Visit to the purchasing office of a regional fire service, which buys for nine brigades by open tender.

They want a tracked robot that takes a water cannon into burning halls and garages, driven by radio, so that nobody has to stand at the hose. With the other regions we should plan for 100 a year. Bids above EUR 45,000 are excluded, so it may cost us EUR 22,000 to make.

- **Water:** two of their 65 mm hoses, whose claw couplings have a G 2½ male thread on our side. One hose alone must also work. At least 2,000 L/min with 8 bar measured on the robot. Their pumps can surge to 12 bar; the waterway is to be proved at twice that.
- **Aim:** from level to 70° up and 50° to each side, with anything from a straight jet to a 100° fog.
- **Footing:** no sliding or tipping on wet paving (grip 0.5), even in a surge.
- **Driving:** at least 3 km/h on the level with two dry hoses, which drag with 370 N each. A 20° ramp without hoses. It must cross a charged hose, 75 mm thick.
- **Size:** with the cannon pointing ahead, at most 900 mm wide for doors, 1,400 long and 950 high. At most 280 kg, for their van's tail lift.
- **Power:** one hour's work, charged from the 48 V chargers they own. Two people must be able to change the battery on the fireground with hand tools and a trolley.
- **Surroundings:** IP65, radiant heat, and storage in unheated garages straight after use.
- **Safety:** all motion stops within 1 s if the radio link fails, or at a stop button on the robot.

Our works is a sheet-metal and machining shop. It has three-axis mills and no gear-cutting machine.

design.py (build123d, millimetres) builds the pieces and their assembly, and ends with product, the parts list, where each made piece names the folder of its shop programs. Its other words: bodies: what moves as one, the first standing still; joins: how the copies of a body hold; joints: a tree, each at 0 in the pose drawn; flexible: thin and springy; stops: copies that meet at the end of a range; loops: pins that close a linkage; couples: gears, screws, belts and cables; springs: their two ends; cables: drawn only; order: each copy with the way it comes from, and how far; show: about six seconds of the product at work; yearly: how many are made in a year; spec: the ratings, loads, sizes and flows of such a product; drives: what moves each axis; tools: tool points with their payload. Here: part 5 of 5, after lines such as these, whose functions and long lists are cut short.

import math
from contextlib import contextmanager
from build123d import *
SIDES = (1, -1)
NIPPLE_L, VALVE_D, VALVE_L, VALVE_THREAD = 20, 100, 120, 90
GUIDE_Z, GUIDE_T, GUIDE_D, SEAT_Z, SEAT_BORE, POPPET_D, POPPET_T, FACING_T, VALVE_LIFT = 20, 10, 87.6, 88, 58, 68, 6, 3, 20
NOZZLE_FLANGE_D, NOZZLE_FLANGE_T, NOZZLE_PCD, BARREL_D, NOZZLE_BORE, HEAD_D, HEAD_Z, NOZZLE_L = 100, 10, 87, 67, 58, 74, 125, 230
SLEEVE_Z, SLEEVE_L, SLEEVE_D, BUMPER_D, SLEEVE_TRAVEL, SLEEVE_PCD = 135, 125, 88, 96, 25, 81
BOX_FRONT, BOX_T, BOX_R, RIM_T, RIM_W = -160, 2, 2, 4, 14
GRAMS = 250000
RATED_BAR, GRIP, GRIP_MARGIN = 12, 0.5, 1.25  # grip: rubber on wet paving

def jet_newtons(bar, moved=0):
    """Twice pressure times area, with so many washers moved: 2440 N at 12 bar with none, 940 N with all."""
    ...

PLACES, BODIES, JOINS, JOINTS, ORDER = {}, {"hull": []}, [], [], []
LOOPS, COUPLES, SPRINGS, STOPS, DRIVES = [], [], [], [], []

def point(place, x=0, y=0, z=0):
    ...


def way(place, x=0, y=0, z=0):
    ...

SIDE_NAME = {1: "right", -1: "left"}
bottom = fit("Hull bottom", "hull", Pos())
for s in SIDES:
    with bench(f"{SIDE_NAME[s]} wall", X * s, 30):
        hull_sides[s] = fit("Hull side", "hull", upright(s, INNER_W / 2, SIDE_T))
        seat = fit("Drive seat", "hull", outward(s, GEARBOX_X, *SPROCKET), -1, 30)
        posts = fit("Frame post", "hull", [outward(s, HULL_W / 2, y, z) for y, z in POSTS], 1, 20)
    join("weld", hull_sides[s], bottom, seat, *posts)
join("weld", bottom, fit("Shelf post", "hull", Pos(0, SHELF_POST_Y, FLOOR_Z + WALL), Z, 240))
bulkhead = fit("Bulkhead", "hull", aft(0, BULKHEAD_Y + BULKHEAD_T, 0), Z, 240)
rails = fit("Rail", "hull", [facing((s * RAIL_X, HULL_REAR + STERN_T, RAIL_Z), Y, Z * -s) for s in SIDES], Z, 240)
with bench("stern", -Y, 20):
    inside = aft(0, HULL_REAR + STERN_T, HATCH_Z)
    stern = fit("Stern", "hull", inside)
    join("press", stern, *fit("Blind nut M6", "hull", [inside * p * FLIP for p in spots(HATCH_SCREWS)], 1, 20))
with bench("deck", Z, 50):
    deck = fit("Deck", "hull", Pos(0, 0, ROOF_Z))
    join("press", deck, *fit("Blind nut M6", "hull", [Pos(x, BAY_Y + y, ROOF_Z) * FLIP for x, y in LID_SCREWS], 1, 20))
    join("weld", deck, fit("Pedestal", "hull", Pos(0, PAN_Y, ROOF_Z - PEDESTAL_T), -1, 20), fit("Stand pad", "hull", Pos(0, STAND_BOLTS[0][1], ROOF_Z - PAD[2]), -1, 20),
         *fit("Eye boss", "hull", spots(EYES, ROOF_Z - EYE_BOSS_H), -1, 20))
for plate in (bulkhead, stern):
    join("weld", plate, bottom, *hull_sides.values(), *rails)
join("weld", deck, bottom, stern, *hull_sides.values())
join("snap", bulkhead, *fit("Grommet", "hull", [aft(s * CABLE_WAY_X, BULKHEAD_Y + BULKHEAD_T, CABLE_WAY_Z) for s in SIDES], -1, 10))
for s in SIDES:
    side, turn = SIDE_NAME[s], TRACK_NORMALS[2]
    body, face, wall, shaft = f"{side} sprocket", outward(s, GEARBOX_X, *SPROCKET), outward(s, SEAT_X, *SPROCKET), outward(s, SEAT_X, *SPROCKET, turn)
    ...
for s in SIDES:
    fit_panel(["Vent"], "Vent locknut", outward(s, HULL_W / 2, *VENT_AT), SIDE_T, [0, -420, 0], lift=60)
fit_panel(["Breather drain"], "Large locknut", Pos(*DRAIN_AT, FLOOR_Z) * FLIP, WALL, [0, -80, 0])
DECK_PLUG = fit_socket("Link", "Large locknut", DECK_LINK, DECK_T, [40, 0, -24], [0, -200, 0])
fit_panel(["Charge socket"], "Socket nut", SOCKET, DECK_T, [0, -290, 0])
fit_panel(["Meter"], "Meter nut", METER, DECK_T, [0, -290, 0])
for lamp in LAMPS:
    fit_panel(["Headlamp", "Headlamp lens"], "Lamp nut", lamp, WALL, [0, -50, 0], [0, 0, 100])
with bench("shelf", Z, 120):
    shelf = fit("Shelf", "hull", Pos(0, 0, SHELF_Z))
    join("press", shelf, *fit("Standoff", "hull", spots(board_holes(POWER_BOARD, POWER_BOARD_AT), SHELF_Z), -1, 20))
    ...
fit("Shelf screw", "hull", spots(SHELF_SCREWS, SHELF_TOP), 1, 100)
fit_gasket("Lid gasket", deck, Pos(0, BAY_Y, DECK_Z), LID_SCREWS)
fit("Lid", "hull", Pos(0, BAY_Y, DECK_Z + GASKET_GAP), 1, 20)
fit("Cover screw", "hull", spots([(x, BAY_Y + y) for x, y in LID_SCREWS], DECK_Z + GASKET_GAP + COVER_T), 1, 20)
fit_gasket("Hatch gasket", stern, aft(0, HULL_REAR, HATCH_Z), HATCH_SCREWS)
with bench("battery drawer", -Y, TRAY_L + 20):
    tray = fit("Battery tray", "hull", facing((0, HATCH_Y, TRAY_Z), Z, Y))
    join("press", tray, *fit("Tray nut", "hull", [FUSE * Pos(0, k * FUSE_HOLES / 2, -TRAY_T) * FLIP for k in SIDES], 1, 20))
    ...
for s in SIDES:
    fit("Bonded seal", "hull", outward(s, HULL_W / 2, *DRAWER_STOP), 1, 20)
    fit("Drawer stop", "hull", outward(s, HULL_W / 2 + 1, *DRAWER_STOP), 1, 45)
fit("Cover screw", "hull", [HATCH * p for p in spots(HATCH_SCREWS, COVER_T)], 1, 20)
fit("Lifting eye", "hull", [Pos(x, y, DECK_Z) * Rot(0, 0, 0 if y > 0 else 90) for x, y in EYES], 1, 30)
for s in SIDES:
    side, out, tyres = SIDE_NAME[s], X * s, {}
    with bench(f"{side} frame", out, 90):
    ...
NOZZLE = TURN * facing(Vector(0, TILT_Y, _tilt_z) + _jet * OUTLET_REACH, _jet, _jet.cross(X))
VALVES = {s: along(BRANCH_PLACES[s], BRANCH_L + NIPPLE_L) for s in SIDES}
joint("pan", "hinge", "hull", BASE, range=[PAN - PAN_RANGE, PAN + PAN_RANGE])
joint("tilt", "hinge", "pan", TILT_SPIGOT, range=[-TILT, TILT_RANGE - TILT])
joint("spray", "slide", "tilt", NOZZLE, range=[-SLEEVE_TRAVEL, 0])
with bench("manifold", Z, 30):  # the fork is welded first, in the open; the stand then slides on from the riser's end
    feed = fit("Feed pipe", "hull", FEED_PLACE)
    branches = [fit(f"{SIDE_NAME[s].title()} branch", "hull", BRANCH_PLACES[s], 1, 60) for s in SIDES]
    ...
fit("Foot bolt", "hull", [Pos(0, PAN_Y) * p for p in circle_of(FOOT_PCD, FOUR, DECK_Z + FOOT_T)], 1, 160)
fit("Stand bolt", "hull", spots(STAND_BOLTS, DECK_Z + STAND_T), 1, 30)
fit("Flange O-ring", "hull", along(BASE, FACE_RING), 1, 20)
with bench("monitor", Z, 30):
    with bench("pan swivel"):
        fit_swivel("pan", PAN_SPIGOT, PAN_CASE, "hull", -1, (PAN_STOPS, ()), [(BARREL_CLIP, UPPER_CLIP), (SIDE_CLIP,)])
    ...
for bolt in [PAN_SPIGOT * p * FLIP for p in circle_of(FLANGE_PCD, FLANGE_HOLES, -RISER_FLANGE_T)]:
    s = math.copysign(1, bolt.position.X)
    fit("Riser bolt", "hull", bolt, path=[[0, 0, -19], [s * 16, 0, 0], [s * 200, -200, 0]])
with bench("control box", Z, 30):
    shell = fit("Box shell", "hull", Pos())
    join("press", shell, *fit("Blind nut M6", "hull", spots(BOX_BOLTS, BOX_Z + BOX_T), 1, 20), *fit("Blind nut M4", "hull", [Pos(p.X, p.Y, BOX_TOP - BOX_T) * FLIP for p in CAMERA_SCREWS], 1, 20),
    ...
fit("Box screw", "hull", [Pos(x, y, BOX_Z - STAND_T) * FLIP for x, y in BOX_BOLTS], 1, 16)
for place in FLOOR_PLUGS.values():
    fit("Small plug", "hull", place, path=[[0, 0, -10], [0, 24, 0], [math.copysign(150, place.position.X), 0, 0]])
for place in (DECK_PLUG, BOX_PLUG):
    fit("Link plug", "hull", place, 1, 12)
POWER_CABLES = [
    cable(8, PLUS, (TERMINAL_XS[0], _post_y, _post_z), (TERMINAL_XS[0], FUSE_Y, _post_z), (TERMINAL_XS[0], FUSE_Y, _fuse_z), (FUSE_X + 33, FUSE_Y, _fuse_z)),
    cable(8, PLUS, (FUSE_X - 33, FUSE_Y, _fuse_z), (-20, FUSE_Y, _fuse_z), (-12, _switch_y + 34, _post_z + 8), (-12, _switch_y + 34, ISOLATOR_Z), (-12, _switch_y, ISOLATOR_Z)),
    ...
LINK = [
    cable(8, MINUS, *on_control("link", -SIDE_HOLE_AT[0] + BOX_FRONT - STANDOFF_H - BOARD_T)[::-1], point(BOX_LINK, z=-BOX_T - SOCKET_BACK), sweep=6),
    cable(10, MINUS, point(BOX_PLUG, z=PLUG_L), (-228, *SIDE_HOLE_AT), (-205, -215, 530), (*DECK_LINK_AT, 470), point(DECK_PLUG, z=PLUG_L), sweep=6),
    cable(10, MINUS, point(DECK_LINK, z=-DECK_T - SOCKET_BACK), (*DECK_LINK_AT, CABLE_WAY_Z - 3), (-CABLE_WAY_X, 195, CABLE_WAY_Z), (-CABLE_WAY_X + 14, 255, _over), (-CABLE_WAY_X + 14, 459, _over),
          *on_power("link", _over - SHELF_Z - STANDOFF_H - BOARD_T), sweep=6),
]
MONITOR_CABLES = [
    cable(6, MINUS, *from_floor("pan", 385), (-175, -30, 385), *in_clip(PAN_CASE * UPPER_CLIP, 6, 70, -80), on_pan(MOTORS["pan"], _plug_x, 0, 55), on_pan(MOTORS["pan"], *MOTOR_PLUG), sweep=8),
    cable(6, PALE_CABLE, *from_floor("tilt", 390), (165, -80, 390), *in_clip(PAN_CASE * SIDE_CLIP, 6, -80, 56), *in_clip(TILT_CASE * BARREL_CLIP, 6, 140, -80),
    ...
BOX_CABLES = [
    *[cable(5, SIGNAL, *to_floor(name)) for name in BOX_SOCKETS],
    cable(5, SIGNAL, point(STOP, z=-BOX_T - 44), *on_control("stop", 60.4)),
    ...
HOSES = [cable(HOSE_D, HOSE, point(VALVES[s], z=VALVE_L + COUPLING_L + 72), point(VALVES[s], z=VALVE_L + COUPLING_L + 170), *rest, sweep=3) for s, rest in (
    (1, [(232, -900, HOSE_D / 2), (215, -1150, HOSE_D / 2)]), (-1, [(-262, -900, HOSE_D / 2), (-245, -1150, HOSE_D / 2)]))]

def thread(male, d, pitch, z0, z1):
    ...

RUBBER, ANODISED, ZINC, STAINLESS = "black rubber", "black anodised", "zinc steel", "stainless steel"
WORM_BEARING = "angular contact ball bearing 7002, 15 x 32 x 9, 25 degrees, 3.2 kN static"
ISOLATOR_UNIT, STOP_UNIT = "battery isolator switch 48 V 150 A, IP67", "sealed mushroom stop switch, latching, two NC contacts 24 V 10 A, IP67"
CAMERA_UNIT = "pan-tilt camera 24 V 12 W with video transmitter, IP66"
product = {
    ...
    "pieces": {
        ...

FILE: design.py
        "Receiver": {"bought": "radio receiver 433 MHz, 5 V, serial output", "material": "aluminium", "finish": "aluminium", "grams": 70},
        "Aerial": {"bought": "stub aerial 433 MHz, M10 bulkhead, IP67", "material": "plastic", "finish": "black plastic", "grams": 25, "threads": [thread(True, 10, 1, -10, 0)]},
        "Aerial nut": {"bought": "panel nut M10 x 1", "material": "brass", "finish": "nickel", "grams": 2, "threads": [thread(False, 10, 1, 0, 3)]},
        "Stop button": {"bought": STOP_UNIT, "material": "PA6", "finish": "red plastic", "grams": 28, "threads": [thread(True, 22, 1.5, -13, 0)]},
        "Stop contacts": {"bought": STOP_UNIT, "material": "PA6", "finish": "grey plastic", "grams": 32, "threads": [thread(False, 22, 1.5, -BOX_T - 13, -BOX_T)]},
        "Pilot lamp": {"bought": "pilot lamp 16 mm, LED 24 V, IP67", "material": "brass", "finish": "nickel", "grams": 14, "threads": [thread(True, 16, 1, -22, 0)]},
        "Pilot nut": {"bought": "panel nut M16 x 1", "material": "brass", "finish": "nickel", "grams": 3, "threads": [thread(False, 16, 1, 0, 3)]},
        "Camera": {"bought": CAMERA_UNIT, "material": "aluminium", "finish": "#3c3f3c paint", "grams": 1300},
        "Camera window": {"bought": CAMERA_UNIT, "material": "glass", "finish": "black plastic", "grams": 26},
        "Sprocket screw": {"bought": "ISO4762 M8x25"},
        "Stop screw": {"bought": "ISO4762 M8x25"},
        "Plug screw": {"bought": "ISO4762 M8x12"},
        "Drawer stop": {"bought": "ISO4017 M8x40", "material": "stainless steel 304", "finish": STAINLESS},
        "Runner screw": {"bought": "ISO10642 M5x12", "material": "stainless steel 304", "finish": STAINLESS},
        "Socket screw": {"bought": "ISO4762 M5x25", "material": "stainless steel 304", "finish": STAINLESS},
        "Frame screw": {"bought": "ISO4762 M12x30"},
        "Tension screw": {"bought": "ISO4017 M12x80"},
        "Tension locknut": {"bought": "ISO4032 M12"},
        "Idler washer": {"bought": "ISO7089 M20"},
        "Wheel washer": {"bought": "ISO7089 M16"},
        "Idler nut": {"bought": "ISO7040 M20"},
        "Wheel nut": {"bought": "ISO7040 M16"},
        "Pivot locknut": {"bought": "ISO4035 M16"},
        "Unit screw": {"bought": "ISO4762 M4x8", "material": "stainless steel 304", "finish": STAINLESS},
        "Board screw": {"bought": "ISO4762 M3x5", "material": "stainless steel 304", "finish": STAINLESS},
        "Receiver screw": {"bought": "ISO4762 M3x6", "material": "stainless steel 304", "finish": STAINLESS},
        "Shelf screw": {"bought": "ISO4762 M6x16", "material": "stainless steel 304", "finish": STAINLESS},
        "Cover screw": {"bought": "ISO7380 M6x16", "material": "stainless steel 304", "finish": STAINLESS},
        "Battery screw": {"bought": "ISO7380 M6x12", "material": "stainless steel 304", "finish": STAINLESS},
        "Box screw": {"bought": "ISO4762 M6x14", "material": "stainless steel 304", "finish": STAINLESS},
        "Rod screw": {"bought": "ISO4762 M6x12", "material": "stainless steel 304", "finish": STAINLESS},
        "Clip screw": {"bought": "ISO4762 M5x10", "material": "stainless steel 304", "finish": STAINLESS},
        "Dowel": {"bought": "ISO2338 8x16", "material": "stainless steel 304", "finish": STAINLESS},
        "Foot bolt": {"bought": "ISO4017 M16x35", "material": "stainless steel 304", "finish": STAINLESS},
        "Stand bolt": {"bought": "ISO4017 M10x25", "material": "stainless steel 304", "finish": STAINLESS},
        "Riser bolt": {"bought": "ISO4762 M6x18", "material": "stainless steel 304", "finish": STAINLESS},
        "Case screw": {"bought": "ISO4762 M6x55", "material": "stainless steel 304", "finish": STAINLESS},
        "Joint screw": {"bought": "ISO4762 M6x22", "material": "stainless steel 304", "finish": STAINLESS},
        "Outlet screw": {"bought": "ISO4762 M6x18", "material": "stainless steel 304", "finish": STAINLESS},
        "Nozzle screw": {"bought": "ISO4762 M6x25", "material": "stainless steel 304", "finish": STAINLESS},
        "Motor screw": {"bought": "ISO10642 M4x12", "material": "stainless steel 304", "finish": STAINLESS},
        "Plate screw": {"bought": "ISO4762 M5x16", "material": "stainless steel 304", "finish": STAINLESS},
        "Knob set screw": {"bought": "ISO4026 M5x12", "material": "stainless steel 304", "finish": STAINLESS},
        "Actuator screw": {"bought": "ISO4762 M4x12", "material": "stainless steel 304", "finish": STAINLESS},
        "Baffle screw": {"bought": "ISO4762 M10x40", "material": "stainless steel 304", "finish": STAINLESS},
        "Yoke screw": {"bought": "ISO4762 M3x10", "material": "stainless steel 304", "finish": STAINLESS},
        "Camera screw": {"bought": "ISO4762 M4x12", "material": "stainless steel 304", "finish": STAINLESS},
        "Door screw": {"bought": "ISO7380 M4x12", "material": "stainless steel 304", "finish": STAINLESS},
        "Tray nut": {"bought": "CLINCH M4"},
        "Wheel bearing inner ring": {"bought": "BEARING 6204"},
        "Wheel bearing outer ring": {"bought": "BEARING 6204"},
        "Worm bearing inner ring": {"bought": WORM_BEARING, "material": "bearing steel", "finish": "steel", "grams": 10},
        "Worm bearing outer ring": {"bought": WORM_BEARING, "material": "bearing steel", "finish": "steel", "grams": 20},
        "Housing O-ring": {"bought": "ORING 142x2", "material": "rubber NBR"},
        "Valve O-ring": {"bought": "ORING 86x3", "material": "rubber NBR"},
        "Flange O-ring": {"bought": "ORING 64x3", "material": "rubber NBR"},
        "Swivel O-ring": {"bought": "ORING 71x3", "material": "rubber NBR"},
        "Sleeve O-ring": {"bought": "ORING 68x3", "material": "rubber NBR"},
        "Magnet": {"bought": "MAGNET 6x3"},
    },

    "bodies": BODIES,
    "joins": JOINS,
    "joints": JOINTS,
    "stops": STOPS,
    "loops": LOOPS,
    "couples": COUPLES,
    "springs": SPRINGS,
    "drives": DRIVES,
    "tools": [{"on": "Nozzle body-1", "at": point(NOZZLE, z=NOZZLE_L), "payload_kg": 1}],  # the water in bend and nozzle
    # 48 V, 100 A: battery > fuse > isolator > plug > contactor > both amplifiers (16 mm2, then 10 mm2); the minus lead runs through the plug to them.
    # 24 V, 15 A: the converter, fed ahead of the contactor through a 15 A fuse at the tap > power board, with a fuse each for box (10 A), amplifiers' logic (2 A) and lamps (2 A).
    # 5 V, 0.5 A: the control board's regulator, for processor, CAN, receiver, pressure transmitter, the monitor's encoders and its reference sensors.
    # Track motors: one amplifier each (25 A, 50 A peak), with three single 6 mm2 phase leads and a screened cable for encoder and brake.
    # Amplifiers: a grey cable each from the power board, with CAN, 24 V for their logic, and the brakes' supply.
    # Pan and tilt motors: a DRV8874 bridge each on the control board, limited to 2.9 A, which reports a stall; spray actuator: a DRV8871.
    #   Each has a plugged cable from the box's floor; the motors' cables bring back encoder and reference sensor, whose short lead plugs into the motor's cap.
    # Pressure transmitter: the fourth plug in the box's floor, to an analogue input of the processor.
    # Stop button: one NC contact lies in the contactor coil's feed; the other feeds the brakes and the monitor's bridges. The water is shut off at the pump.
    # Contactor coil, headlamps and pilot lamp: a MOSFET each on the control board, which also feeds camera and receiver.
    # The black link cable, plugged at deck and box, joins the two boards. The battery's own board serves charge socket and meter. There is no fan.
    "cables": POWER_CABLES + LINK + MONITOR_CABLES + BOX_CABLES + HOSES,
    "order": ORDER,
    "show": [
        {"move": {"right sprocket": 360, "left sprocket": 360}, "seconds": 1.5},
        {"move": {"pan": 70, "tilt": -1}, "seconds": 1.5},
        {"move": {"pan": -30, "tilt": 31, "spray": -SLEEVE_TRAVEL}, "seconds": 2},
        {"move": {"pan": 0, "tilt": 0, "spray": 0}, "seconds": 1},
    ],
    "spec": {
        "grams": GRAMS,
        "size": [810, None, 853],
        "volts": 48,
        "ip": 65,
        "run_hours": 1,
        "mates": [[f"Valve body-{k}", "G2 1/2"] for k in (1, 2)],
        "flows": [{"of": "water", "bar": RATED_BAR, "in": point(VALVES[s], z=VALVE_L + 20), "out": point(NOZZLE, NOZZLE_BORE / 2 - 6, 8, NOZZLE_L - 3), "bore": 10,
                   "open": {f"{SIDE_NAME[s]} check valve": VALVE_LIFT}, "shut": {f"{SIDE_NAME[s]} check valve": 0}} for s in SIDES],
        "loads": [{"on": "Nozzle body-1", "newtons": round(jet_newtons(RATED_BAR), -1), "way": way(NOZZLE, z=-1), "at": point(NOZZLE)},  # the jet's reaction
                  *[{"on": f"Valve body-{k}", "newtons": 370, "way": [0, -1, 0]} for k in (1, 2)],  # the drag of a hose
                  {"in": "Riser-1", "bar": RATED_BAR}],
    },
}
